**Folding hexacopter frame, 700 mm**

**Who it's for**
- University labs, technical colleges and filming clubs, who order from our catalogue, carry the craft by car and do their own repairs.
- We sell a bare kit. The customer adds motors, electronics and battery.

**Flight**
- Six evenly spaced rotors, 700 mm between opposite axes, 305 mm propellers, 10 N thrust each.
- Carries a 1 kg payload, a 1 kg flight pack, 0.3 kg of electronics and six 60 g motors.
- Supplied kit: 440 g.
- Centre of mass within 15 mm of the rotors' centre with payload and pack fitted.

**Transport**
- Folded, without propellers, it fits a case of 830 × 350 × 280 mm.
- Pocket tools only; no frame piece comes off.
- A 20 N sideways push at a rotor must not start an open frame folding.
- Each rotor returns to within 5 mm of its place.

**On the ground**
- Takes 100 N upward on any one landing leg.
- Stands with the payload on and the pack off.
- 150 mm clear height under the payload mount; payload adjustable by 20 mm fore and aft.
- Used on damp grass.

**Must fit**
- Motors: M3 screws on 16 and 19 mm circles, 8 mm shaft collar, 28 mm body; three 3 mm leads each, kept away from propellers.
- Flight controllers: M3 at 30.5 or 45 mm square. Distribution board: 30.5 mm.
- Camera mounts made for two 10 mm rails, 60 mm apart.
- Flight pack 145 × 50 × 35 mm.

**Making and price**
- 2,000 a year; retail €150, works cost up to €50.
- We are a model-aircraft kit workshop. The budget allows three forming tools at most, and we have no bench space for gluing and curing.

**Design reasoning**

I start with what hangs on the frame. Payload, pack, electronics and motors add up to 2.66 kg, so with the frame the craft is a little over 3.1 kg, or 31 N. Six rotors give 60 N, so it hovers at about half thrust. Each rotor can pull 10 N upward, 350 mm from the centre, and that sizes the arms. The landing load sizes the legs. The case and the 20 N push size the fold.

**Which arms fold, and how they stay open**

Six rotors on a 350 mm radius stand 350 mm apart, which leaves 45 mm between propeller tips. Over the motor seats the frame measures 749 mm. The case is 830 mm long, so one opposite pair of arms can stay fixed, and only the other four need a joint. Folding the arms down like an umbrella loses: from a pivot 50 mm out, an arm hangs 300 mm to its rotor axis, more than the 280 mm case height before the hub is counted. So the four arms swing 60° flat, until they lie beside the fixed pair.

The hub is two plates held 12 mm apart, with the arms between them. A round tube would need shaped clamps. A square tube slides on its flat faces, and the plates carry its thrust moment directly: 10 × (350 − 86) / (86 − 45) = 64 N at the root, where 86 mm is the plates' rim and 45 mm the tube's inner end.

Each folding arm has an M3 pivot bolt at 50 mm radius and a second bolt at 78 mm, which runs in an arc slot through both plates. The slot's ends are the stops. Pulling the second bolt out to fold would be simpler, but then a piece comes off. Friction alone isn't enough either. The push asks for 20 × 0.3 = 6 N m. At 0.35 N m of tightening, which I set as the limit because the thin tube has no bush, the bolt pulls about 580 N. At a friction of 0.2 on two faces, 28 mm out, that holds 6.5 N m, and it fades as the nut loosens. So I add a lock by shape: at the open end of each slot, the nut draws a 9 mm washer up into a seat 0.7 mm deep in the lower plate. The seat wall is 5.9 × 0.7 mm; at 100 MPa and 28 mm it holds 11.6 N m. Two turns of the nut, 1 mm, free it. An unseated washer stands proud and shows that the arm isn't locked. I draw the rear left arm 11° short of open, where its washer is unseated.

The 28 mm between the bolts comes from the 5 mm target. The seat alone can't set the arm's place. A 9 mm washer may by its standard measure only 8.64 outside and as much as 3.38 in the bore, and an M3 thread only 2.87; with 3.2 mm holes in the plates the rotor would then stray 0.93 / 28 × 300 − 0.28 = 9.7 mm. So the slot's end sets the place: the user holds the arm out against it while tightening the nut. The tubes' bolt holes, the plates' pivot holes and the slots are cut no wider than 3.1 mm. We gauge the bolts, and those under 2.9 mm go to the motor seats and the fixed arms. Four clearances of at most 0.1 mm remain, so the rotor stands up to 0.40 / 28 × 300 − 0.20 = 4.1 mm off. At 20 mm spacing it would be 5.8 mm.

**Arms that are also cable ducts**

The leads run inside the tube, out of the propellers' way. With 0.8 mm walls, a 12 mm tube leaves 3.7 mm on each side of a bolt, and a 3 mm lead passes. A 10 mm tube would leave 2.7 mm. At the lock bolt the moment is 10 × 272 = 2,720 N mm; with the holes taken out, the section's second moment is about 580 mm⁴, so the stress is 28 MPa, low for 6063-T6. The leads come out 5 mm from the pivot, where folding hardly moves them.

The tube ends 20 mm short of the rotor axis. Two motor plates grip it from above and below, and three 12 mm spacers close them into a box. Slots in the plates cover both screw circles.

**Sheet, and what the price does to it**

There are eighteen flat pieces: two hub plates, twelve motor plates, two decks, a tray and a battery plate. Carbon laminate would be much stiffer, but it costs several times as much, and at €50 for the whole kit I can't spend it eighteen times over. I take phenolic laminate: 1.5 mm for hub and motor plates, 1 mm for the decks, 2 mm where countersunk heads must lie flush. At 2,000 kits a year all of it is routed, so no forming tool goes into sheet. Yellow shrink sleeves mark the two front arms.

The 45 mm controller seat is on the upper hub plate. The 30.5 mm one is on a deck 20 mm above, under a small top deck. The distribution board goes on the lower plate.

**Legs under one bar, and a load out in front**

With 100 N on one foot, 126 mm from the centre line, a separate leg bolted on at 32 mm sees 9.4 N m at its root. With two bolts 20 mm apart, one would pull 470 N on a 1.5 mm plate. So I join left and right legs into one arch, whose crown bears on the hub over about 64 mm. Its most distant bolt then pulls about 94 N. Two identical arches, 116 mm apart, share one mould in glass-filled nylon. The arch is flat, so the mould needs no slides; holes across the draw are drilled in a jig. The crown drops to a saddle 7 mm below the hub, and the lock bolts' ends swing over it with about half a millimetre to spare.

The arches also carry the rails, in rubber grommets, and the battery plate. The payload tray hangs from the rails in front of the hub, on two moulded clamps. It slides 24.5 mm, from 105 to 80.5 mm ahead of centre. The pack can go up to 70 mm aft. At the worst position the two nearly cancel: (105 − 70) × 1 / 3.17 = 11 mm.

A bare frame with the payload on has its centre of mass at 105 / 1.5 = 70 mm forward, and the feet reach only 64 mm. The skids therefore run on to 150 mm. They are aluminium: 31 N on one tip, 86 mm beyond the foot, gives 128 MPa in an 8 × 0.5 mm tube, too much for phenolic.

**Building it**

Grommets go into the arches and skids through their feet, then the lower plate goes on and the gear carries the work. The upper plate follows with its spacers. The customer draws the leads through each tube before its bolts go in, then slides the arms in from outside. Battery plate, decks and payload mount come last. Everything is bolted, pressed, snapped or shrunk on; nothing is glued. Holes in the middle deck keep the pivot bolts within reach of a key. An arch's nuts lie in the 12 mm hub gap and need a thin spanner.

**Against the brief**

- Rotor spacing and propellers: met, 700 mm and 45 mm between tips.
- Thrust: the tube is met at 28 MPa. Three times that at a bolt hole's edge, 84 MPa, is half the yield of about 170, and the swing of ±42 MPa is under the fatigue strength of about 70. I estimate that a motor seat tilts about 0.7° at full thrust, the price of phenolic; to be tested.
- Carried loads: the payload bends the tray to about 13 MPa and the pack its plate to about 12 MPa, at rest; flight loads to be tested.
- Mass: missed. Arms with motor seats 251 g, hub 99, decks 19, landing gear 91, payload mount 33 and battery plate 12 make about 505 g against 440, some 2% of take-off mass. Carbon tubes of the same section, at 1.55 g/cm³ against 2.7, would take about 69 g off the present 161 and bring the kit to 436 g, so near the limit that a kit must be weighed. But they are dear, and whether their thin walls bear the bolts is to be tested. Will the buyer pay for them, or take 505 g?
- Balance: met, about 12 mm at worst with the mount's own mass, against 15.
- Case: met, 749 × 308 × 250 mm in 830 × 350 × 280.
- Folding: nothing comes off, but the half millimetre over the saddle isn't sure. A 22 mm bolt may by its standard be 0.42 mm too long, and sheet, tube and moulding vary too, so the saddle must be lowered. The rails pass 4 mm from the lock bolts' axes, so the 5.5 mm nut driver must be under 8 mm across. A tray slid right back covers the two front lock nuts and has to go forward first.
- Sideways push: 11.6 N m against 6 on paper; the seat is to be tested.
- Rotor return: 4.1 mm on paper, with the arm held out against its stop. The 0.9 mm left over allows the slot's end to be only 0.08 mm out of place, so the slots must be gauged and the return is to be tested. An arm tightened short of its stop can stand 8.6 mm off although its washer is seated, so the user must hold it out each time. That stays open: the seat must be changed to draw the arm to its stop.
- Landing: I estimate 75 MPa in the arch at 100 N, where the moist plastic bears about 110; to be tested. The legs are soft fore and aft, an estimated 6.6 mm at 20 N.
- Standing: met, though a bare frame with payload rocks a little over 1° onto its skid tips.
- Clear height: met, 167.5 mm against 150. Payload adjustment: met, 24.5 mm against 20.
- Damp grass: the arms and skids are anodised and the arm bolts stainless. The screws and nuts of the landing gear, the battery plate and the rail stops are stainless too, at a slightly higher price, because blackened steel would rust there; to be tested. The arm nuts, the steel washers under the arm bolts' heads and the clamp nuts aren't stainless in the model yet, and must be.
- Motors, leads, boards, rails and pack: met. Each seat has slots for both circles, a 9 mm hole for the collar and 34 mm for the body; leads get 3.7 mm, boards their 30.5 and 45 mm holes. The rails are 10 mm, 60 mm apart, and the pack's plate is 166.5 mm long.
- Forming tools: met, two moulds of the three allowed. Gluing: met, none.
- Price: not costed; all parts and work must be priced against the €50 before release. Phenolic sheet, nylon spacers, two fixed arms and one mould for both arches serve it.

The model below has the aluminium tubes; carbon ones wait for the buyer's answer.

design.py (build123d, millimetres) builds the pieces and their assembly, and ends with product, the parts list, where each made piece names the folder of its shop programs. Its other words: bodies: what moves as one, the first standing still; joins: how the copies of a body hold; joints: a tree, each at 0 in the pose drawn; after: joints that move first; holds_by: the pair that keeps a setting, or hand, or load; flexible: thin and springy; stops: copies that meet at the end of a range; order: each copy with the way it comes from, and how far; show: about six seconds of the product at work; comes_out: pulls right out; carries: the load of its use; yearly: how many are made in a year; spec: the ratings, loads, sizes and flows of such a product; tools: tool points with their payload.

FILE: design.py
"""Folding hexacopter frame, 700 mm: a bare airframe, sold without motors, electrics or battery."""

from math import cos, radians, sin, tan

from build123d import *


# Sheet and holes
sheet, deck_sheet, tray_sheet = 1.5, 1, 2  # stock thicknesses of the hub and motor plates, the decks, and the tray and battery plate
bolt_hole, small_hole = 3.2, 2.7  # M3 and M2.5 clearance
sink_d = 5.6  # takes the head of an ISO 10642 M2.5 flush
strap_slot = 3
window_r = 3

# Arms, by radius from the centre; the front is -y
rotor_r = 350
rotor_thrust = 10  # newtons, of the suggested motor and propeller
arm_angles = (0, 60, 120, 180, 240, 300)
yellow_angles = (240, 300)
tube, tube_wall, tube_r = 12, 0.8, 0.8
tube_from, tube_to = 45, 330  # the root lies between the plates
close_hole = 3.1  # at most, in the tubes and for the pivots and arc slots of the centre plates: sets how truly an arm returns
pivot_r, lock_r = 50, 78
neck_bolt_r = (285, 325)
sleeve_from, sleeve_to = 97, 269
sleeve_wall, sleeve_grip = 0.15, 0.04
fold = 60  # until it lies alongside the fixed side arm
folds = {"rear right": (60, -1), "rear left": (120, 1), "front left": (240, -1), "front right": (300, 1)}  # arm, and the way it swings
swung = {120: 11}
lock_washer_d, lock_washer_thick = 9, 0.8  # ISO 7093, under the lock nut
lock_seat_d, lock_seat_depth = 9.2, 0.7  # the nut draws that washer into this seat only when the arm is fully open
lock_turns, off_turns = 2, 13  # of the nut: until the washer has dropped clear, and until it is off the bolt

# Centre plates
hub_flats, hub_corner = 156, 25
hub_hole = 28
rim_spacers = ((16, 72), (72, 22))  # in each quarter
side_window_at, side_window = (49, 14), (16, 10)
lower_window_at, lower_window = (54, 22), (12, 18)  # in the lower plate
lower_inner_at, lower_inner = (31, 21), (16, 22)  # in the lower plate
crown_window_y, crown_window = 60, (16, 18)  # in the lower plate, over the gate scar of each arch
inner_window_at, inner_window = (28, 13), (16, 10)  # its far edges lie under the deck
end_window_from, end_window_to, end_window_half = 21, 45, 17
edge_slot_r, edge_slot_length, edge_slot_angles = 73, 16, (30, 150, 210, 330)
board_pitches = (30.5, 45)  # standard M3 seats of flight controllers and distribution boards, square to the nose

# Decks
pillar_height, pillar_flats = 20, 5.5
pillar_pitch = (80, 60)
top_pitch = 45
deck_d, deck_rim, deck_hole, deck_corner = 114, 4, 18, 1.5
deck_window_from, deck_window_half = 36, 21
vent_from, vent_to, vent_half = 25, 44, 17
key_hole = 4  # over the pivot bolts
top_deck, top_slot = 54, (38, 4)
deck_turn = 45

# Motor plates, about the rotor axis
head_r, ear_r, ear_angles = 20.5, 4, (0, 100, -100)
neck_from, neck_to, neck_end, neck_root = -70.5, -17.5, 13, 21
neck_corner, neck_blend, ear_blend = 5.5, 12, 8
neck_slot_x, neck_slot = -44, (24, 4)
shaft_relief = 9
motor_pitch = (16, 19)  # standard base of 22 mm stator outrunners, 4 x M3

# Landing gear, by distance from the centre plane and height above the floor
gear_height = 190
leg_y, gear_thick = 58, 9
skid_x, skid_d, skid_length = 126, 8, 300
skid_wall, plug_head, plug_stem, plug_grip = 0.5, 4, 8, 0.5
eye_r, eye_length, eye_play = 6, 12, 0.2
boss_d = 6  # round the skid's set screw, on the inner side of the foot
outer_foot, outer_bow, knee, shoulder = (129.5, 7), (132, 42), (102, 143), (54, 183)
inner_foot, inner_bow, inner_knee = (122, 7), (126.5, 45), (87, 135)
crown_x, saddle_x, bar_bottom = 34, 42, 169  # the crown bears on the lower plate; the lock nuts swing over the saddle
knee_r, saddle_r = 12, 6
leg_rib, knee_strut, bay_corner, bay_reach = 2, 2, 0.8, 20
leg_windows, leg_window = (((59, 168), (70, 160)), ((82, 150), (90, 143))), 7  # between end centres, and their width
leg_flange, leg_web, shin_web, groove_from = 1.4, 1.6, 1.2, 14  # I-section
lugs = ((23, 8), (14, -8))  # bolts under the hub, outboard and inboard of the arch
lug_width, lug_thick, lug_reach = 7, 2.5, 11.5
cross_rib = 1.4
trap_x, trap_width = 14, 5.3  # holds a nut of the battery plate by its flats
wall_draft, seat_draft, floor_r = 1, 0.6, 0.5
lead_in, tube_chamfer = 0.4, 0.3

# Battery plate, under both arches; it runs on aft, so that the pack can balance a load on the tray
battery_width, battery_rear = 38, 104
battery_window, battery_window_y = (24, 30), (-35, 0, 35, 82)  # the pack's straps go round the plate or through these

# Payload mount
rail_x, rail_z = 30, 180  # standard gimbal rails: 10 mm tubes, 60 mm apart
rail_d, rail_front = 10, -119
rail_wall, rail_length = 0.5, 190
stop_inset, stop_hole = 4, 2.2  # a cross screw at each end keeps the tray on the rails and the rails in the arches
grommet_bore, grommet_seat, grommet_d, grommet_length = 9.5, 12.7, 15.9, 6.4  # standard 3/8 x 1/2 x 5/8 in grommet
tray_y, tray_drop, tray_size, tray_corner = -104, 10.5, (116, 36), 4
tray_slot_y, tray_slot_length = 12.5, 88
tray_oval_x, tray_oval = 18, (20, 13)
tray_end_x, tray_end_slot = 50, 8
gimbal_pitch = (7, 12)  # four holes for a gimbal's hanger
clamp_r, clamp_thick = 7.5, 8
guide_r, guide_length = 6.6, 16  # a sleeve at each face, so that the tray doesn't cock on the rails
clamp_screw_x, clamp_lug, clamp_corner = 10, (27, 7), 0.6
clamp_play, clamp_slit = 0.2, 2.2
clamp_heel, clamp_core_at, clamp_core_d = 1, (4.8, -7.2), 3.4

# Fasteners: M3 in the hub and arms, M2.5 in the arches and clamps, M2 through the rails
m3, m25, m2 = 3, 2.5, 2
m3_pitch, washer_d, washer_thick = 0.5, 7, 0.5
lock_nuts = {m3: (5.5, 2.4, 4), m25: (5, 2, 2.75), m2: (4, 1.6, 2.2)}  # across flats, height of the hexagon, overall height
bolt_length, long_length = 20, 22  # bare and with washers
gear_length, pinch_length, stop_length, set_length = 8, 12, 14, 5
nylon_length = 8  # into the pillars

# Levels
tube_bottom = gear_height + sheet
tube_top = tube_bottom + tube
hub_top = tube_top + sheet
seat_top, seat_bottom = tube_top + sheet, tube_bottom - sheet
deck_z = hub_top + pillar_height
deck_top = deck_z + deck_sheet
top_deck_z = deck_top + pillar_height
skid_z = eye_r
tray_top = rail_z - tray_drop
stop_y = (rail_front + stop_inset, rail_front + rail_length - stop_inset)
slide_front = stop_y[0] + lock_nuts[m2][0] / 2 - tray_y + guide_length / 2
slide_back = -leg_y - gear_thick / 2 - tray_y - tray_size[1] / 2


def polar(r, angle):
    return r * cos(radians(angle)), r * sin(radians(angle))


def quarters(x, y):
    return [(x, y), (-x, y), (-x, -y), (x, -y)]


arms = [Rot(0, 0, a) * Pos(pivot_r, 0) * Rot(0, 0, swung.get(a, 0)) * Pos(-pivot_r, 0) for a in arm_angles]
fixed_angles = [a for a in arm_angles if a not in dict(folds.values())]
pivots = [polar(pivot_r, a) for a in arm_angles]
hub_spacers = [p for x, y in rim_spacers for p in quarters(x, y)]
deck_pillars = quarters(pillar_pitch[0] / 2, pillar_pitch[1] / 2)
top_pillars = [tuple(Vector(p).rotate(Axis.Z, deck_turn))[:2] for p in quarters(top_pitch / 2, top_pitch / 2)]
small_board, large_board = (quarters(pitch / 2, pitch / 2) for pitch in board_pitches)
lock_seats = [polar(lock_r, angle) for angle, _ in folds.values()]
leg_bolts = [p for x, out in lugs for p in quarters(x, leg_y + out)]
battery_screws = quarters(trap_x, leg_y)
tray_bolts = [(side * (rail_x + clamp_screw_x), 0) for side in (1, -1)]
ears = [polar(head_r, a) for a in ear_angles]
boss_faces = [Plane((side * (skid_x - skid_d / 2 - set_length), skid_z, 0), z_dir=(-side, 0, 0)) for side in (1, -1)]
lug_holes = [Plane((side * x, gear_height, out), z_dir=(0, 1, 0)) for x, out in lugs for side in (1, -1)]
trap_holes = [Plane((side * trap_x, bar_bottom, 0), z_dir=(0, -1, 0)) for side in (1, -1)]
rail_holes = (stop_inset, rail_length - stop_inset)
lead_slot_x = rotor_r + neck_slot_x - tube_from
arm_holes = [r - tube_from for r in (pivot_r, lock_r, *neck_bolt_r)]


def rims(builder, d):
    """The round edges of that diameter."""
    return [e for e in builder.edges().filter_by(GeomType.CIRCLE) if abs(2 * e.radius - d) < 0.01]


def make_arm():
    """Square tube along x, from its root. Plugged motor leads are drawn through the clear bore; the bolts then leave them 3.7 on each side."""
    with BuildPart() as arm:
        with BuildSketch(Plane.YZ):
            RectangleRounded(tube, tube, tube_r)
            Rectangle(tube - 2 * tube_wall, tube - 2 * tube_wall, mode=Mode.SUBTRACT)
        extrude(amount=tube_to - tube_from)
        with BuildSketch(Plane.XZ):  # leads the root in between the centre plates
            with GridLocations(0, tube, 1, 2):
                RegularPolygon(tube_chamfer, 4)
        extrude(amount=tube / 2, both=True, mode=Mode.SUBTRACT)
        with BuildSketch(Plane.XY.offset(tube / 2)):  # lets the motor's leads in, under the motor plate's slot
            with Locations((lead_slot_x, 0)):
                SlotOverall(*neck_slot)
        extrude(amount=-tube_wall, mode=Mode.SUBTRACT)
        with Locations(*[(x, 0) for x in arm_holes]):
            Hole(close_hole / 2)
    return arm.part


def triangle(apex, base, half, corner):
    """A window along x that points to the centre."""
    with BuildSketch() as window:
        Polygon((apex, 0), (base, -half), (base, half), align=None)
        fillet(window.vertices(), corner)
    return window.sketch


def centre_plate(windows, holes):
    """What both centre plates share. The ends of the four arc slots stop the folding arms."""
    with BuildPart() as plate:
        with BuildSketch() as outline:
            RegularPolygon(hub_flats / 2, 6, major_radius=False)
            fillet(outline.vertices(), hub_corner)
        extrude(amount=sheet)
        with BuildSketch():
            Circle(hub_hole / 2)
            for at, size in windows:
                with Locations(*quarters(*at)):
                    RectangleRounded(*size, window_r)
            with PolarLocations(0, 2, 90):
                add(triangle(end_window_from, end_window_to, end_window_half, window_r))
            for angle in edge_slot_angles:
                with Locations(polar(edge_slot_r, angle)):
                    SlotOverall(edge_slot_length, strap_slot, rotation=angle + 90)
            for angle, way in folds.values():
                with BuildLine(mode=Mode.PRIVATE) as swing:
                    CenterArc(polar(pivot_r, angle), lock_r - pivot_r, min(angle, angle + way * fold), fold)
                SlotArc(swing.edge(), close_hole)
        extrude(amount=sheet, mode=Mode.SUBTRACT)
        with Locations(*pivots):
            Hole(close_hole / 2)
        with Locations(*[polar(lock_r, a) for a in fixed_angles], *hub_spacers, *holes):
            Hole(bolt_hole / 2)
    return plate.part


def make_lower_plate():
    """Underside up, with the seats of the lock washers at the open ends of the arc slots."""
    with BuildPart() as plate:
        add(centre_plate([(lower_window_at, lower_window), (lower_inner_at, lower_inner)], small_board))
        with BuildSketch():
            with GridLocations(0, 2 * crown_window_y, 1, 2):
                RectangleRounded(*crown_window, window_r)
        extrude(amount=sheet, mode=Mode.SUBTRACT)
        with Locations(*leg_bolts):
            Hole(small_hole / 2)
        with BuildSketch(Plane.XY.offset(sheet)):
            with Locations(*lock_seats):
                Circle(lock_seat_d / 2)
        extrude(amount=-lock_seat_depth, mode=Mode.SUBTRACT)
    return plate.part


def make_upper_plate():
    """A 45 mm flight controller goes on it, under the middle deck."""
    return centre_plate([(side_window_at, side_window), (inner_window_at, inner_window)], deck_pillars + large_board)


def make_motor_plate():
    """Keyhole plate about the rotor axis, its neck toward -x."""
    with BuildPart() as plate:
        with BuildSketch() as outline:
            Polygon((neck_from, -neck_end / 2), (neck_to, -neck_root / 2), (neck_to, neck_root / 2), (neck_from, neck_end / 2), align=None)
            fillet(outline.vertices().group_by(Axis.X)[0], neck_corner)
            Circle(head_r)
            fillet(outline.vertices().filter_by_position(Axis.X, -head_r, 0), neck_blend)
            with Locations(*ears):
                Circle(ear_r)
            fillet([v for v in outline.vertices() if v.X > -head_r / 2 and abs(Vector(v).length - head_r) < 0.01], ear_blend)
        extrude(amount=sheet)
        with BuildSketch():
            Circle(shaft_relief / 2)
            with PolarLocations(sum(motor_pitch) / 4, 4, 45):
                SlotCenterToCenter((motor_pitch[1] - motor_pitch[0]) / 2, bolt_hole)
            with Locations((neck_slot_x, 0)):
                SlotOverall(*neck_slot)
        extrude(amount=sheet, mode=Mode.SUBTRACT)
        with Locations(*[(r - rotor_r, 0) for r in neck_bolt_r], *ears):
            Hole(bolt_hole / 2)
    return plate.part


def make_middle_deck():
    """Windowed disc that carries a 30.5 mm flight controller between the top deck's pillars."""
    rim = deck_d / 2 - deck_rim
    with BuildSketch() as window:
        Polygon((deck_window_from, 0), (rim, -deck_window_half), (rim, deck_window_half), align=None)
        Circle(rim, mode=Mode.INTERSECT)
        fillet([v for v in window.vertices() if v.X < rim - 0.1], deck_corner)
    with BuildPart() as deck:
        with BuildSketch():
            Circle(deck_d / 2)
            Circle(deck_hole / 2, mode=Mode.SUBTRACT)
            with PolarLocations(0, 4):
                add(window.sketch, mode=Mode.SUBTRACT)
            with PolarLocations(0, 4, deck_turn):
                add(triangle(vent_from, vent_to, vent_half, deck_corner), mode=Mode.SUBTRACT)
        extrude(amount=deck_sheet)
        with Locations(*deck_pillars, *top_pillars, *small_board):
            Hole(bolt_hole / 2)
        with Locations(*[polar(pivot_r, angle) for angle, _ in folds.values()]):
            Hole(key_hole / 2)
    return deck.part


def make_top_deck():
    """Guards the flight controller and carries the receiver."""
    with BuildPart() as deck:
        with BuildSketch():
            RectangleRounded(top_deck, top_deck, window_r)
            SlotOverall(*top_slot, mode=Mode.SUBTRACT)
        extrude(amount=deck_sheet)
        with GridLocations(top_pitch, top_pitch, 2, 2):
            Hole(bolt_hole / 2)
    return deck.part


def make_tray():
    """Underside up. Takes a gimbal on its holes, or a 106 x 35 x 25 pack on straps, flat over the sunk bolt heads."""
    with BuildPart() as tray:
        with BuildSketch():
            RectangleRounded(*tray_size, tray_corner)
            with GridLocations(0, 2 * tray_slot_y, 1, 2):
                SlotOverall(tray_slot_length, strap_slot, mode=Mode.SUBTRACT)
            with GridLocations(2 * tray_oval_x, 0, 2, 1):
                SlotOverall(*tray_oval, mode=Mode.SUBTRACT)
            with GridLocations(2 * tray_end_x, 0, 2, 1):
                SlotOverall(tray_end_slot, bolt_hole, mode=Mode.SUBTRACT)
        extrude(amount=tray_sheet)
        with Locations(*[(*p, tray_sheet) for p in tray_bolts]):
            CounterSinkHole(small_hole / 2, sink_d / 2, counter_sink_angle=90)
        with GridLocations(*gimbal_pitch, 2, 2):
            Hole(bolt_hole / 2)
    return tray.part


def make_battery_plate():
    """Underside up. The flight pack is strapped flat under it, anywhere from the centre to 70 aft."""
    nose = -leg_y - gear_thick / 2
    with BuildPart() as plate:
        with BuildSketch():
            with Locations((0, (nose + battery_rear) / 2)):
                RectangleRounded(battery_width, battery_rear - nose, window_r)
            with Locations(*[(0, y) for y in battery_window_y]):
                RectangleRounded(*battery_window, window_r, mode=Mode.SUBTRACT)
        extrude(amount=tray_sheet)
        with Locations(*[(*p, tray_sheet) for p in battery_screws]):
            CounterSinkHole(small_hole / 2, sink_d / 2, counter_sink_angle=90)
    return plate.part


def drafted(sketch, z0, z1, angle=wall_draft, rounded=0):
    """The sketch, true to size at z0 and narrowing toward z1, where its edges may be rounded."""
    base = Plane((0, 0, z0), z_dir=(0, 0, z1 - z0))
    with BuildPart() as prism:
        extrude(Pos(0, 0, z0) * sketch, abs(z1 - z0), base.z_dir)
        draft([f for f in prism.faces() if abs(f.normal_at().Z) < 0.5], base, angle)
        if rounded:
            fillet(prism.faces().sort_by(Axis(base.origin, base.z_dir))[-1].edges(), rounded)
    return prism.part


def corners_at(sketch, *points):
    return [v for v in sketch.vertices() if any(v.distance_to(p) < 0.01 for p in points)]


def leg_bay(corners, outside, inside, wall, corner):
    """The part of a polygon that lies `wall` within the leg's outer and inner edge."""
    with BuildSketch() as bay:
        Polygon(*corners, align=None)
        with Locations(outside.arc_center):
            Circle(outside.radius - wall, mode=Mode.INTERSECT)
        with Locations(inside.arc_center):
            Circle(inside.radius + wall, mode=Mode.SUBTRACT)
        fillet(bay.vertices(), corner)
    return bay.sketch


def leg_pair_moulding():
    """Two bowed legs and the bar between them as one arch of I-section, in the XY plane and parted at z = 0; +z faces away from the hub."""
    half = gear_thick / 2
    crown, saddle, haunch = (crown_x, gear_height), (saddle_x, shoulder[1]), (crown_x, bar_bottom)
    with BuildLine() as edge:
        shin_back = ThreePointArc(outer_foot, outer_bow, knee)
        Polyline(knee, shoulder, saddle, crown, (0, gear_height), (0, bar_bottom), haunch)
        shin_front = ThreePointArc(inner_foot, inner_bow, inner_knee)
        TangentArc(inner_knee, haunch, tangent=shin_front % 1)
        Line(inner_foot, outer_foot)
    with BuildSketch() as side_view:
        make_face(edge.edges())
        fillet(corners_at(side_view, knee, shoulder, haunch), knee_r)
        fillet(corners_at(side_view, saddle, crown), saddle_r)
    with BuildSketch() as outline:
        add(side_view.sketch)
        mirror(about=Plane.YZ)
    up_thigh = (Vector(shoulder) - Vector(knee)).normalized()
    inward = up_thigh.rotate(Axis.Z, 90)
    above_knee, below_knee = (Vector(knee) + up_thigh * (way * knee_strut / 2) for way in (1, -1))
    trap_half = trap_width / 2 + cross_rib
    with BuildSketch() as recess:  # from the nut trap round the grommet to the knee
        add(side_view.sketch)
        offset(amount=-leg_rib)
        split(bisect_by=Plane(above_knee, z_dir=up_thigh))
        split(bisect_by=Plane.YZ.offset(trap_x + trap_half))
        with Locations((saddle_x, rail_z)):  # props the flange where it dips
            Rectangle(cross_rib, 2 * bay_reach, mode=Mode.SUBTRACT)
        at_strut = [v for v in recess.vertices() if abs(abs(v.X - saddle_x) - cross_rib / 2) < 0.01]
        fillet(recess.vertices().group_by(Axis.X)[0] + recess.vertices().group_by(Axis(knee, up_thigh))[0] + at_strut, bay_corner)
    outboard = skid_x + 2 * eye_r
    shin = [below_knee, below_knee + inward * bay_reach, (inner_knee[0], groove_from), (outboard, groove_from), (outboard, knee[1])]
    bar_middle, bar_inside = (bar_bottom + gear_height) / 2, gear_height - bar_bottom - 2 * leg_rib
    with BuildSketch() as pockets:
        add(recess.sketch)
        mirror(about=Plane.YZ)
        with Locations((0, bar_middle)):
            RectangleRounded(2 * (trap_x - trap_half), bar_inside, bay_corner)
    with BuildSketch() as grooves:
        add(leg_bay(shin, shin_back, shin_front, leg_flange, bay_corner))
        mirror(about=Plane.YZ)
    with BuildSketch() as windows:
        for ends in leg_windows:
            SlotArc(Edge.make_line(*ends), leg_window)
        with Locations((trap_x, bar_middle)):
            RectangleRounded(trap_width, bar_inside, floor_r)
        mirror(about=Plane.YZ)
    with BuildSketch() as eye:
        Circle(eye_r)
    with BuildSketch() as lug:
        RectangleRounded(lug_width, lug_thick, floor_r, align=(Align.CENTER, Align.MAX))
    seat_r = (skid_d + eye_play) / 2
    with BuildPart() as arch:
        for side in (1, -1):
            add(drafted(outline.sketch, 0, side * half, seat_draft))
        for side in (1, -1):
            for bays, web in ((pockets, leg_web), (grooves, shin_web)):
                for bay in bays.faces():
                    add(drafted(bay, side * half, side * web / 2, rounded=floor_r), mode=Mode.SUBTRACT)
            for window in windows.faces():
                add(drafted(window, 0, side * half, -wall_draft), mode=Mode.SUBTRACT)
        for x, out in lugs:
            with Locations((x, gear_height), (-x, gear_height)):
                add(drafted(lug.sketch, 0, lug_reach * out / abs(out), seat_draft))
        with Locations((rail_x, rail_z), (-rail_x, rail_z)):
            Hole(grommet_seat / 2)
        chamfer(rims(arch, grommet_seat), lead_in)
        # Closed eyes round the skids, each with a boss for its set screw
        with BuildSketch(*boss_faces):
            Circle(boss_d / 2)
        extrude(amount=-set_length)
        for side in (1, -1):
            with Locations((skid_x, skid_z), (-skid_x, skid_z)):
                add(drafted(eye.sketch, 0, side * eye_length / 2))
        for side in (1, -1):
            with Locations(*[Plane((x, skid_z, side * eye_length / 2), z_dir=(0, 0, side)) for x in (skid_x, -skid_x)]):
                CounterSinkHole(seat_r, seat_r + lead_in, eye_length / 2, 90)
    return arch.part


def make_leg_pair():
    """The moulding, drilled for its four bolts and the battery plate, and tapped for the skids' set screws."""
    with BuildPart() as arch:
        add(leg_pair_moulding())
        with Locations(*lug_holes, *trap_holes):
            Hole(small_hole / 2, 2 * leg_rib)
        with Locations(*boss_faces):
            Hole(m3 / 2, set_length + skid_d / 2)
    return arch.part


def tapered_hole(low, high):
    """A cored bolt hole along y, at its clearance size on the clamp's foot."""
    radii = [small_hole / 2 + (y + tray_drop) * tan(radians(seat_draft)) for y in (low, high)]
    with BuildPart() as hole:
        with Locations((0, (low + high) / 2)):
            Cone(*radii, high - low, rotation=(-90, 0, 0))
    return hole.part


def make_rail_clamp():
    """Slit collar about the rail's axis z: pinch screw at -x, tray bolt at +x."""
    half = clamp_thick / 2
    with BuildSketch() as outline:
        Circle(clamp_r)
        Rectangle(*clamp_lug)
        with Locations((clamp_lug[0] / 2, 0)):
            Rectangle(clamp_lug[0] / 2 + clamp_heel, tray_drop, align=(Align.MAX, Align.MAX))
        fillet([v for v in outline.vertices() if (abs(v.X) > clamp_r and abs(v.Y) > clamp_slit) or v.Y < -clamp_r], clamp_corner)
    with BuildSketch() as guide:
        Circle(guide_r)
    with BuildSketch() as slit:
        Rectangle(clamp_lug[0], clamp_slit, align=(Align.MAX, Align.CENTER))
    with BuildPart() as clamp:
        for side in (1, -1):
            add(drafted(outline.sketch, 0, side * half, seat_draft))
        with Locations(clamp_core_at):
            Hole(clamp_core_d / 2)
        for side in (1, -1):
            add(drafted(guide.sketch, 0, side * guide_length / 2, seat_draft))
        Hole((rail_d + clamp_play) / 2)
        chamfer(rims(clamp, rail_d + clamp_play), lead_in)
        for side in (1, -1):
            add(drafted(slit.sketch, side * guide_length / 2, 0, seat_draft), mode=Mode.SUBTRACT)
        with Locations((clamp_screw_x, 0), (-clamp_screw_x, 0)):
            add(tapered_hole(-tray_drop, clamp_r), mode=Mode.SUBTRACT)
    return clamp.part


def round_tube(d, wall, length):
    with BuildPart() as pipe:
        with BuildSketch():
            Circle(d / 2)
            Circle(d / 2 - wall, mode=Mode.SUBTRACT)
        extrude(amount=length)
        chamfer(rims(pipe, d), tube_chamfer)
    return pipe.part


def make_skid():
    return round_tube(skid_d, skid_wall, skid_length)


def make_rail():
    """Drilled across for a stop screw at each end."""
    with BuildPart() as rail:
        add(round_tube(rail_d, rail_wall, rail_length))
        with Locations(*[Plane((0, 0, z), z_dir=(0, 1, 0)) for z in rail_holes]):
            Hole(stop_hole / 2)
    return rail.part


# Bought parts, to their catalogue sizes


def make_sleeve():
    with BuildPart() as sleeve:
        with BuildSketch(Plane.YZ):
            RectangleRounded(tube + 2 * sleeve_wall, tube + 2 * sleeve_wall, tube_r + sleeve_wall)
            RectangleRounded(tube - sleeve_grip, tube - sleeve_grip, tube_r, mode=Mode.SUBTRACT)
        extrude(amount=sleeve_to - sleeve_from)
    return sleeve.part


def make_skid_plug():
    bore_r = skid_d / 2 - skid_wall
    with BuildPart() as plug:
        Cylinder(skid_d / 2, plug_head, align=(Align.CENTER, Align.CENTER, Align.MIN))
        fillet(plug.edges().sort_by(Axis.Z)[-1], 2.5)
        Cylinder(bore_r - 0.3, plug_stem, align=(Align.CENTER, Align.CENTER, Align.MAX))
        with Locations(*[(0, 0, -plug_stem * n / 4) for n in (1, 2, 3)]):
            Cone(bore_r - 0.3, bore_r + plug_grip / 2, plug_stem / 5)
    return plug.part


def make_grommet():
    with BuildPart() as grommet:
        Cylinder(grommet_d / 2, grommet_length)
        fillet(grommet.edges().filter_by(GeomType.CIRCLE), 1.2)
        Cylinder(grommet_d, leg_web, mode=Mode.SUBTRACT)
        Cylinder(grommet_seat / 2, leg_web)
        Hole(grommet_bore / 2)
    return grommet.part


def make_standoff(length):
    with BuildPart() as standoff:
        with BuildSketch():
            RegularPolygon(pillar_flats / 2, 6, major_radius=False)
            Circle(m3 / 2, mode=Mode.SUBTRACT)
        extrude(amount=length)
    return standoff.part


def socket_screw(profile, crown_r, socket, depth):
    """Turned from its half section, which starts at the outer edge of the head's flat top; crown_r rounds a button head."""
    with BuildPart() as screw:
        with BuildSketch(Plane.XZ):
            with BuildLine():
                Polyline(*profile, close=not crown_r)
                if crown_r:
                    RadiusArc(profile[-1], profile[0], -crown_r)
            make_face()
        revolve()
        with BuildSketch(Plane.XY.offset(profile[0][1])):
            RegularPolygon(socket / 2, 6, major_radius=False)
        extrude(amount=-depth, mode=Mode.SUBTRACT)
    return screw.part


def shank(d, length):
    point = 0.12 * d
    return (0, -length), (d / 2 - point, -length), (d / 2, point - length)


def make_button_screw(d, length):
    head, height, rim, socket = {m3: (5.7, 1.65, 0.25, 2), m25: (4.7, 1.4, 0.2, 1.5)}[d]
    return socket_screw([(0.4 * d, height), (0, height), *shank(d, length), (d / 2, 0), (head / 2, 0), (head / 2, rim)], 1.1 * d, socket, 0.35 * d)


def make_sunk_screw(length):
    return socket_screw([(sink_d / 2, 0), (0, 0), *shank(m25, length), (m25 / 2, (m25 - sink_d) / 2)], 0, 1.5, 1.1)


def make_stop_screw():
    head, height = 3.8, 2
    return socket_screw([(head / 2, height), (0, height), *shank(m2, stop_length), (m2 / 2, 0), (head / 2, 0)], 0, 1.5, 1)


def make_set_screw():
    return socket_screw([(m3 / 2, 0), (0, 0), *shank(m3, set_length)], 0, 1.5, 2)


def make_pan_screw(length):
    head, height = 5.6, 2.4
    crown, rim = (0.3 * head, height), (head / 2, height / 2)
    with BuildPart() as screw:
        with BuildSketch(Plane.XZ):
            with BuildLine():
                Polyline(crown, (0, height), *shank(m3, length), (m3 / 2, 0), (head / 2, 0), rim)
                RadiusArc(rim, crown, -0.3 * head)
            make_face()
        revolve()
        with BuildSketch(Plane.XY.offset(height)):
            Rectangle(m3, m3 / 4)
            Rectangle(m3 / 4, m3)
        extrude(amount=-0.6 * height, mode=Mode.SUBTRACT)
    return screw.part


def make_nut(d):
    flats, height, _ = lock_nuts[d]
    with BuildPart() as nut:
        with BuildSketch():
            RegularPolygon(flats / 2, 6, major_radius=False, rotation=30)
            Circle(d / 2, mode=Mode.SUBTRACT)
        extrude(amount=height)
    return nut.part


def make_lock_nut(d):
    flats, _, overall = lock_nuts[d]
    with BuildPart() as nut:
        add(make_nut(d))
        Cylinder(flats / 2 - 0.15, overall, align=(Align.CENTER, Align.CENTER, Align.MIN))
        fillet(nut.edges().sort_by(Axis.Z)[-1], 0.2 * d)
        Hole(d / 2)
    return nut.part


def make_washer(d, thick):
    with BuildPart() as washer:
        with BuildSketch():
            Circle(d / 2)
            Circle(bolt_hole / 2, mode=Mode.SUBTRACT)
        extrude(amount=thick)
    return washer.part


def seated(angle):
    """How deep that arm's lock washer lies in the lower plate: short of open, it bears on the plate's face."""
    return 0 if angle in swung else lock_seat_depth


if __name__ == "__main__":
    arm, motor_plate = make_arm(), make_motor_plate()
    leg_pair, skid, rail, rail_clamp = make_leg_pair(), make_skid(), make_rail(), make_rail_clamp()
    sleeve, skid_plug, grommet = make_sleeve(), make_skid_plug(), make_grommet()
    spacer, pillar = make_standoff(tube), make_standoff(pillar_height)
    bolt, long_bolt = (make_button_screw(m3, length) for length in (bolt_length, long_length))
    leg_bolt, pinch_screw = (make_button_screw(m25, length) for length in (gear_length, pinch_length))
    battery_screw, tray_bolt, set_screw = make_sunk_screw(gear_length), make_sunk_screw(bolt_length), make_set_screw()
    through_screw, nylon_screw, stop_screw = make_pan_screw(bolt_length), make_pan_screw(nylon_length), make_stop_screw()
    nut, small_nut, stop_nut, nylon_nut = make_lock_nut(m3), make_lock_nut(m25), make_lock_nut(m2), make_nut(m3)
    washer, lock_washer = make_washer(washer_d, washer_thick), make_washer(lock_washer_d, lock_washer_thick)

    flip, turned_over, upright = Rot(180, 0, 0), Rot(0, 180, 0), Rot(90, 0, 0)
    arm_at = dict(zip(arm_angles, arms))
    roots = [arm_at[a] * Pos(pivot_r, 0) for a in arm_angles] + [arm_at[a] * Pos(lock_r, 0) for a in fixed_angles]
    locks = [arm_at[a] * Pos(lock_r, 0) for a, _ in folds.values()]
    lock_floors = [place * Pos(0, 0, gear_height + seated(a)) * flip for place, (a, _) in zip(locks, folds.values())]
    necks = [a * Pos(r, 0) for a in arms for r in neck_bolt_r]
    ear_places = [a * Pos(rotor_r, 0) * Pos(p) for a in arms for p in ears]
    arches = [Rot(0, 0, turn) * Pos(0, -leg_y) * upright for turn in (0, 180)]
    stops = [Pos(x, y, rail_z) for y in stop_y for x in (rail_x, -rail_x)]
    clamps = [Pos(0, tray_y, rail_z) * Rot(0, 0, turn) * Pos(rail_x, 0) for turn in (0, 180)]
    lug_top = clamp_lug[1] / 2

    assembly = Compound(children=[
        Pos(0, 0, tube_bottom) * turned_over * make_lower_plate(),  # Lower plate-1
        Pos(0, 0, tube_top) * make_upper_plate(),  # Upper plate-1
        *[a * Pos(tube_from, 0, tube_bottom + tube / 2) * arm for a in arms],  # Arm
        *[Rot(0, 0, a) * Pos(sleeve_from, 0, tube_bottom + tube / 2) * sleeve for a in yellow_angles],  # Sleeve
        *[r * Pos(0, 0, hub_top) * bolt for r in roots],  # Root bolt
        *[r * Pos(0, 0, gear_height) * flip * nut for r in roots],  # Root nut
        *[r * Pos(0, 0, hub_top) * washer for r in locks],  # Root washer
        *[r * Pos(0, 0, hub_top + washer_thick) * long_bolt for r in locks],  # Lock bolt
        *[r * lock_washer for r in lock_floors],  # Lock washer
        *[r * Pos(0, 0, lock_washer_thick) * nut for r in lock_floors],  # Lock nut
        *[Pos(*p, tube_bottom) * spacer for p in hub_spacers],  # Hub spacer
        *[Pos(*p, hub_top) * through_screw for p in hub_spacers],  # Hub screw
        *[Pos(*p, gear_height) * flip * nylon_nut for p in hub_spacers],  # Hub nut
        *[a * Pos(rotor_r, 0, z) * motor_plate for a in arms for z in (seat_bottom, tube_top)],  # Motor plate
        *[n * Pos(0, 0, seat_top) * washer for n in necks],  # Neck washer
        *[n * Pos(0, 0, seat_top + washer_thick) * long_bolt for n in necks],  # Neck bolt
        *[n * Pos(0, 0, seat_bottom) * flip * nut for n in necks],  # Neck nut
        *[e * Pos(0, 0, tube_bottom) * spacer for e in ear_places],  # Ear spacer
        *[e * Pos(0, 0, seat_top) * washer for e in ear_places],  # Red washer
        *[e * Pos(0, 0, seat_top + washer_thick) * through_screw for e in ear_places],  # Ear screw
        *[e * Pos(0, 0, seat_bottom) * flip * nylon_nut for e in ear_places],  # Ear nut
        *[Pos(*p, hub_top) * pillar for p in deck_pillars],  # Pillar
        *[Pos(*p, deck_top) * pillar for p in top_pillars],  # Pillar
        Pos(0, 0, deck_z) * make_middle_deck(),  # Middle deck-1
        Pos(0, 0, top_deck_z) * Rot(0, 0, -deck_turn) * make_top_deck(),  # Top deck-1
        *[Pos(*p, tube_top) * flip * nylon_screw for p in deck_pillars],  # Pillar screw
        *[Pos(*p, deck_z) * flip * nylon_screw for p in top_pillars],  # Pillar screw
        *[Pos(*p, deck_top) * nylon_screw for p in deck_pillars],  # Deck screw
        *[Pos(*p, top_deck_z + deck_sheet) * nylon_screw for p in top_pillars],  # Deck screw
        *[arch * leg_pair for arch in arches],  # Leg pair
        *[Pos(*p, gear_height - lug_thick) * flip * leg_bolt for p in leg_bolts],  # Leg bolt
        *[Pos(*p, tube_bottom) * small_nut for p in leg_bolts],  # Leg nut
        *[arch * face.location * set_screw for arch in arches for face in boss_faces],  # Skid screw
        *[Pos(x, skid_length / 2, skid_z) * upright * skid for x in (skid_x, -skid_x)],  # Skid
        *[Pos(x, 0, skid_z) * Rot(0, 0, turn) * upright * Pos(0, 0, skid_length / 2) * skid_plug for turn in (0, 180) for x in (skid_x, -skid_x)],  # Skid plug
        Pos(0, 0, bar_bottom) * turned_over * make_battery_plate(),  # Battery plate-1
        *[Pos(*p, bar_bottom - tray_sheet) * flip * battery_screw for p in battery_screws],  # Battery screw
        *[Pos(*p, bar_bottom + leg_rib) * small_nut for p in battery_screws],  # Battery nut
        *[Pos(x, y, rail_z) * upright * grommet for y in (-leg_y, leg_y) for x in (rail_x, -rail_x)],  # Grommet
        *[Pos(x, rail_front + rail_length, rail_z) * upright * rail for x in (rail_x, -rail_x)],  # Rail
        *[p * Pos(0, 0, -rail_d / 2) * flip * stop_screw for p in stops],  # Stop screw
        *[p * Pos(0, 0, rail_d / 2) * Rot(0, 0, 90) * stop_nut for p in stops],  # Stop nut
        Pos(0, tray_y, tray_top) * turned_over * make_tray(),  # Tray-1
        *[c * upright * rail_clamp for c in clamps],  # Rail clamp
        *[c * Pos(clamp_screw_x, 0, -tray_drop - tray_sheet) * flip * tray_bolt for c in clamps],  # Tray bolt
        *[c * Pos(clamp_screw_x, 0, lug_top) * small_nut for c in clamps],  # Tray nut
        *[c * Pos(-clamp_screw_x, 0, lug_top) * pinch_screw for c in clamps],  # Pinch screw
        *[c * Pos(-clamp_screw_x, 0, -lug_top) * flip * small_nut for c in clamps],  # Pinch nut
    ])


def copies(piece, first, last=None):
    return [f"{piece}-{n}" for n in range(first, (last or first) + 1)]


def of_arm(piece, angle, each):
    k = arm_angles.index(angle)
    return copies(piece, each * k + 1, each * k + each)


def put(names, way, travel):
    return {"put": names, "from": way, "travel": travel}


up, down, front, back = (0, 0, 1), (0, 0, -1), (0, -1, 0), (0, 1, 0)


def arm_steps(angle):
    """The motor box is built on its tube."""
    lower, upper = of_arm("Motor plate", angle, 2)
    shrunk = [put(copies("Sleeve", yellow_angles.index(angle) + 1), (*polar(1, angle), 0), tube_to)] if angle in yellow_angles else []
    return [
        {"put": of_arm("Arm", angle, 1)},
        *shrunk,
        put([upper], up, 20),
        put(of_arm("Neck washer", angle, 2), up, 20),
        put(of_arm("Neck bolt", angle, 2), up, 30),
        put(of_arm("Ear spacer", angle, 3), down, 20),
        put(of_arm("Red washer", angle, 3), up, 20),
        put(of_arm("Ear screw", angle, 3), up, 30),
        put([lower], down, 20),
        put(of_arm("Neck nut", angle, 2), down, 20),
        put(of_arm("Ear nut", angle, 3), down, 20),
    ]


def lock_copy(piece, angle):
    return f"{piece}-{[a for a, _ in folds.values()].index(angle) + 1}"


def lock_place(angle):
    return tuple(Vector(polar(pivot_r, angle)) + polar(lock_r - pivot_r, angle + swung.get(angle, 0)))[:2]


def hub_steps(angle):
    """The finished arm slides in between the joined centre plates, which carry it while its bolts drop in."""
    way = (*polar(1, angle + swung.get(angle, 0)), 0)
    steps = [{"group": f"arm {angle}", "steps": arm_steps(angle)}, put([f"@arm {angle}"], way, 60), put(of_arm("Root bolt", angle, 1), up, 30)]
    if angle in fixed_angles:
        return [*steps, put(copies("Root bolt", len(arm_angles) + fixed_angles.index(angle) + 1), up, 30)]
    bolt = [put([lock_copy("Root washer", angle)], up, 20), put([lock_copy("Lock bolt", angle)], up, 30)]
    nut = [put([lock_copy(piece, angle)], down if seated(angle) else way, 15) for piece in ("Lock washer", "Lock nut")]
    return steps + (bolt + nut if seated(angle) else nut + bolt)  # short of open, the nut lies over the arch and comes in from the side


def arm_body(angle):
    built = [name for step in arm_steps(angle) for name in step["put"]]
    return built + [lock_copy(piece, angle) for piece in ("Lock bolt", "Root washer")]


def fold_all(share):
    """Joint values from 0, open, to 1, folded."""
    return {f"{name} fold": way * fold * share - swung.get(angle, 0) for name, (angle, way) in folds.items()}


def slacken_all(turns):
    """Joint values with the nuts backed off so far from where their washers are seated."""
    return {f"{name} lock": 360 * (turns - (lock_seat_depth - seated(angle)) / m3_pitch) for name, (angle, _) in folds.items()}


def only(values, joint):
    return {joint: values[joint]}


def tapped(length):
    return [{"male": False, "d": m3, "pitch": m3_pitch, "from": (0, 0, 0), "to": (0, 0, length)}]


carbon = {"material": "phenolic laminate", "finish": "#1d2430 plastic"}
moulded = {"material": "PA6-GF30", "finish": "black plastic"}
stainless = {"finish": "stainless steel"}
m3_washer = {"bought": "ISO7089 M3"}
nylon = {"material": "PA6", "finish": "white plastic"}
nylon_spacer = {"bought": f"nylon hex standoff M3x{tube}, tapped through", **nylon, "grams": 0.26, "threads": tapped(tube)}
upper_steps = [
    {"put": ["Upper plate-1"]},
    put(copies("Pillar", 1, 4), up, 20),
    put(copies("Pillar screw", 1, 4), down, 20),
    put(copies("Hub spacer", 1, 8), down, 20),
    put(copies("Hub screw", 1, 8), up, 30),
]
gear_steps = [
    *[{"group": f"arch {n}", "steps": [{"put": copies("Leg pair", n)}, put(copies("Grommet", 2 * n - 1, 2 * n), front, 20)]} for n in (1, 2)],
    {"put": ["@arch 1"]},
    put(copies("Skid", 1, 2), back, skid_length),
    put(["@arch 2"], back, skid_length / 2),
    put(["Lower plate-1"], up, 20),
    put(copies("Leg bolt", 1, 8), down, 15),
    put(copies("Leg nut", 1, 8), up, 15),
    put(["Skid screw-1", "Skid screw-4"], (-1, 0, 0), 15),
    put(["Skid screw-2", "Skid screw-3"], (1, 0, 0), 15),
    put(copies("Skid plug", 1, 2), front, 20),
    put(copies("Skid plug", 3, 4), back, 20),
]
tray_steps = [
    {"put": ["Tray-1"]},
    put(copies("Rail clamp", 1, 2), up, 20),
    put(copies("Tray bolt", 1, 2), down, 30),
    put(copies("Tray nut", 1, 2), up, 20),
    put(copies("Pinch screw", 1, 2), up, 20),
    put(copies("Pinch nut", 1, 2), down, 20),
]
mount_steps = [
    {"group": "tray", "steps": tray_steps},
    {"put": ["@tray"]},
    *[step for n in (1, 2) for step in (
        {"group": f"rail {n}", "steps": [{"put": copies("Rail", n)}, put(copies("Stop screw", n), down, 20), put(copies("Stop nut", n), up, 10)]},
        put([f"@rail {n}"], front, rail_length))],
]

# The frame is sold with no supply, drive, board or cable; the buyer's leads run inside the arms and up through the plates' middle holes.
product = {
    "name": "Folding hexacopter frame, 700 mm",
    "yearly": 2000,
    "pieces": {
        "Arm": {"folder": "arm", "material": "aluminium 6063-T6", "finish": "black anodised"},
        "Lower plate": {"folder": "lower_plate", **carbon},
        "Upper plate": {"folder": "upper_plate", **carbon},
        "Motor plate": {"folder": "motor_plate", **carbon},
        "Middle deck": {"folder": "middle_deck", **carbon},
        "Top deck": {"folder": "top_deck", **carbon},
        "Tray": {"folder": "tray", **carbon},
        "Battery plate": {"folder": "battery_plate", **carbon},
        "Skid": {"folder": "skid", "material": "aluminium 6061-T6", "finish": "black anodised"},
        "Rail": {"folder": "rail", **carbon},
        "Leg pair": {"folder": "leg", **moulded},
        "Rail clamp": {"folder": "rail_clamp", **moulded},
        "Sleeve": {"bought": "heat-shrink sleeve 18 mm, yellow", "material": "PVC", "finish": "#f2f01e plastic", "grams": 1.7, "flexible": True},
        "Skid plug": {"bought": "ribbed rubber end plug for 8 x 0.5 tube", "material": "rubber", "finish": "black rubber", "grams": 0.5},
        "Grommet": {"bought": f"rubber grommet {grommet_bore} x {grommet_seat} x {leg_web}", "material": "rubber", "finish": "black rubber", "grams": 0.8},
        "Hub spacer": nylon_spacer,
        "Ear spacer": nylon_spacer,
        "Pillar": {"bought": f"nylon hex standoff M3x{pillar_height}, female-female", **nylon, "grams": 0.44, "threads": tapped(pillar_height)},
        "Red washer": {"bought": "ISO7089 M3", "material": "aluminium 6061-T6", "finish": "#b0306a paint", "grams": 0.04},
        "Root bolt": {"bought": f"ISO7380 M3x{bolt_length}", **stainless},  # all bolts through the tubes take 0.35 N m, which the thin wall bears
        **dict.fromkeys(("Lock bolt", "Neck bolt"), {"bought": f"ISO7380 M3x{long_length}", **stainless}),
        **dict.fromkeys(("Root nut", "Lock nut", "Neck nut"), {"bought": "ISO10511 M3"}),
        **dict.fromkeys(("Root washer", "Neck washer"), m3_washer),
        "Lock washer": {"bought": f"large washer ISO 7093, {bolt_hole} x {lock_washer_d} x {lock_washer_thick}", "material": "stainless steel 304", **stainless, "grams": 0.35},
        **dict.fromkeys(("Hub screw", "Ear screw"), {"bought": f"ISO7045 M3x{bolt_length}", **nylon, "grams": 0.21}),
        **dict.fromkeys(("Hub nut", "Ear nut"), {"bought": "ISO4032 M3", **nylon, "grams": 0.05}),
        **dict.fromkeys(("Pillar screw", "Deck screw"), {"bought": f"ISO7045 M3x{nylon_length}", **nylon, "grams": 0.12}),
        "Leg bolt": {"bought": f"ISO7380 M2.5x{gear_length}", **stainless},
        "Skid screw": {"bought": f"ISO4026 M3x{set_length}", **stainless},
        "Battery screw": {"bought": f"ISO10642 M2.5x{gear_length}", **stainless},
        "Stop screw": {"bought": f"ISO4762 M2x{stop_length}", **stainless},
        "Stop nut": {"bought": "ISO10511 M2", **stainless},
        "Tray bolt": {"bought": f"ISO10642 M2.5x{bolt_length}", **stainless},
        "Pinch screw": {"bought": f"ISO7380 M2.5x{pinch_length}", **stainless},
        **dict.fromkeys(("Leg nut", "Battery nut"), {"bought": "ISO10511 M2.5", **stainless}),
        **dict.fromkeys(("Tray nut", "Pinch nut"), {"bought": "ISO10511 M2.5"}),
    },
    "bodies": {
        "frame": ["Lower plate-1"],
        **{f"{name} arm": arm_body(angle) for name, (angle, _) in folds.items()},
        **{f"{name} nut": [lock_copy(piece, angle) for piece in ("Lock nut", "Lock washer")] for name, (angle, _) in folds.items()},
        "tray": [name for step in tray_steps for name in step["put"]],
    },
    "joins": [
        *[[f"Sleeve-{n}", *of_arm("Arm", angle, 1), "press"] for n, angle in enumerate(yellow_angles, 1)],  # slid on loose and shrunk by heat
        *[[f"Skid plug-{n + 1}", f"Skid-{n % 2 + 1}", "press"] for n in range(4)],
        *[[f"Grommet-{n + 1}", f"Leg pair-{n // 2 + 1}", "snap"] for n in range(4)],
        *[[f"Rail-{n % 2 + 1}", f"Grommet-{n + 1}", "press"] for n in range(4)],
    ],
    "joints": [
        *[{"name": f"{name} fold", "type": "hinge", "on": "frame", "moves": f"{name} arm", "at": (*polar(pivot_r, angle), tube_bottom + tube / 2), "axis": up,
           "range": sorted(fold_all(end)[f"{name} fold"] for end in (0, 1)), "after": only(slacken_all(lock_turns), f"{name} lock"),
           "holds_by": [lock_copy("Lock washer", angle), "Lower plate-1"]} for name, (angle, _) in folds.items()],
        *[{"name": f"{name} lock", "type": "screw", "on": f"{name} arm", "moves": f"{name} nut", "at": (*lock_place(angle), gear_height), "axis": down, "pitch": m3_pitch,
           "range": [slacken_all(turns)[f"{name} lock"] for turns in (0, off_turns)], "after": only(fold_all(0), f"{name} fold"), "comes_out": True,
           "holds_by": [lock_copy(piece, angle) for piece in ("Lock nut", "Lock bolt")]} for name, (angle, _) in folds.items()],
        {"name": "load slide", "type": "slide", "on": "frame", "moves": "tray", "at": (rail_x, tray_y, rail_z), "axis": back,
         "range": (slide_front, slide_back), "holds_by": ["Rail clamp-1", "Rail-1"]},
    ],
    "stops": [
        *[{"joint": f"{name} fold", "at": fold_all(end)[f"{name} fold"], "between": [lock_copy("Lock bolt", angle), "Upper plate-1"]} for name, (angle, _) in folds.items() for end in (0, 1)],
        {"joint": "load slide", "at": slide_front, "between": ["Rail clamp-1", "Stop nut-1"]},
        {"joint": "load slide", "at": slide_back, "between": ["Tray-1", "Leg pair-1"]},
    ],
    "order": [
        *gear_steps,
        {"group": "upper plate", "steps": upper_steps},
        put(["@upper plate"], up, 30),
        put(copies("Hub nut", 1, 8), down, 8),
        *[step for angle in arm_angles for step in hub_steps(angle)],
        put(copies("Root nut", 1, 8), down, 8),
        put(copies("Battery nut", 1, 2), back, 15),
        put(copies("Battery nut", 3, 4), front, 15),
        put(["Battery plate-1"], down, 20),
        put(copies("Battery screw", 1, 4), down, 15),
        {"group": "deck", "steps": [{"put": ["Middle deck-1"]}, put(copies("Pillar", 5, 8), up, 20), put(copies("Pillar screw", 5, 8), down, 20)]},
        put(["@deck"], up, 30),
        put(copies("Deck screw", 1, 4), up, 20),
        put(["Top deck-1"], up, 20),
        put(copies("Deck screw", 5, 8), up, 20),
        {"group": "payload mount", "steps": mount_steps},
        put(["@payload mount"], front, rail_length),
        put(copies("Stop nut", 3, 4), back, 20),
        put(copies("Stop screw", 3, 4), down, 20),
    ],
    "show": [
        {"move": slacken_all(lock_turns), "seconds": 0.5},
        {"move": fold_all(1), "seconds": 2},
        {"move": fold_all(0), "seconds": 2},
        {"move": slacken_all(0), "seconds": 0.5},
        {"move": {"load slide": slide_back}, "seconds": 0.8},
        {"move": {"load slide": 0}, "seconds": 0.8},
    ],
    "tools": [{"on": "Tray-1", "at": (0, tray_y, tray_top - tray_sheet), "payload_kg": 1}],
    "carries": [{"on": ["Tray-1"], "newtons": 10}, {"on": ["Battery plate-1"], "newtons": 10}, {"on": ["Upper plate-1"], "newtons": 3}],  # payload, flight pack, electrics
    "spec": {
        "grams": 440,
        "size": [2 * (rotor_r + head_r + ear_r), None, None],
        "loads": [{"on": of_arm("Motor plate", a, 2)[1], "newtons": rotor_thrust, "way": up, "at": (*polar(rotor_r, a), seat_top)} for a in (0, yellow_angles[0])],
        "mates": [[plate, f"holes {board_pitches[n]}"] for plate, n in (("Middle deck-1", 0), ("Lower plate-1", 0), ("Upper plate-1", 1))],
    },
}
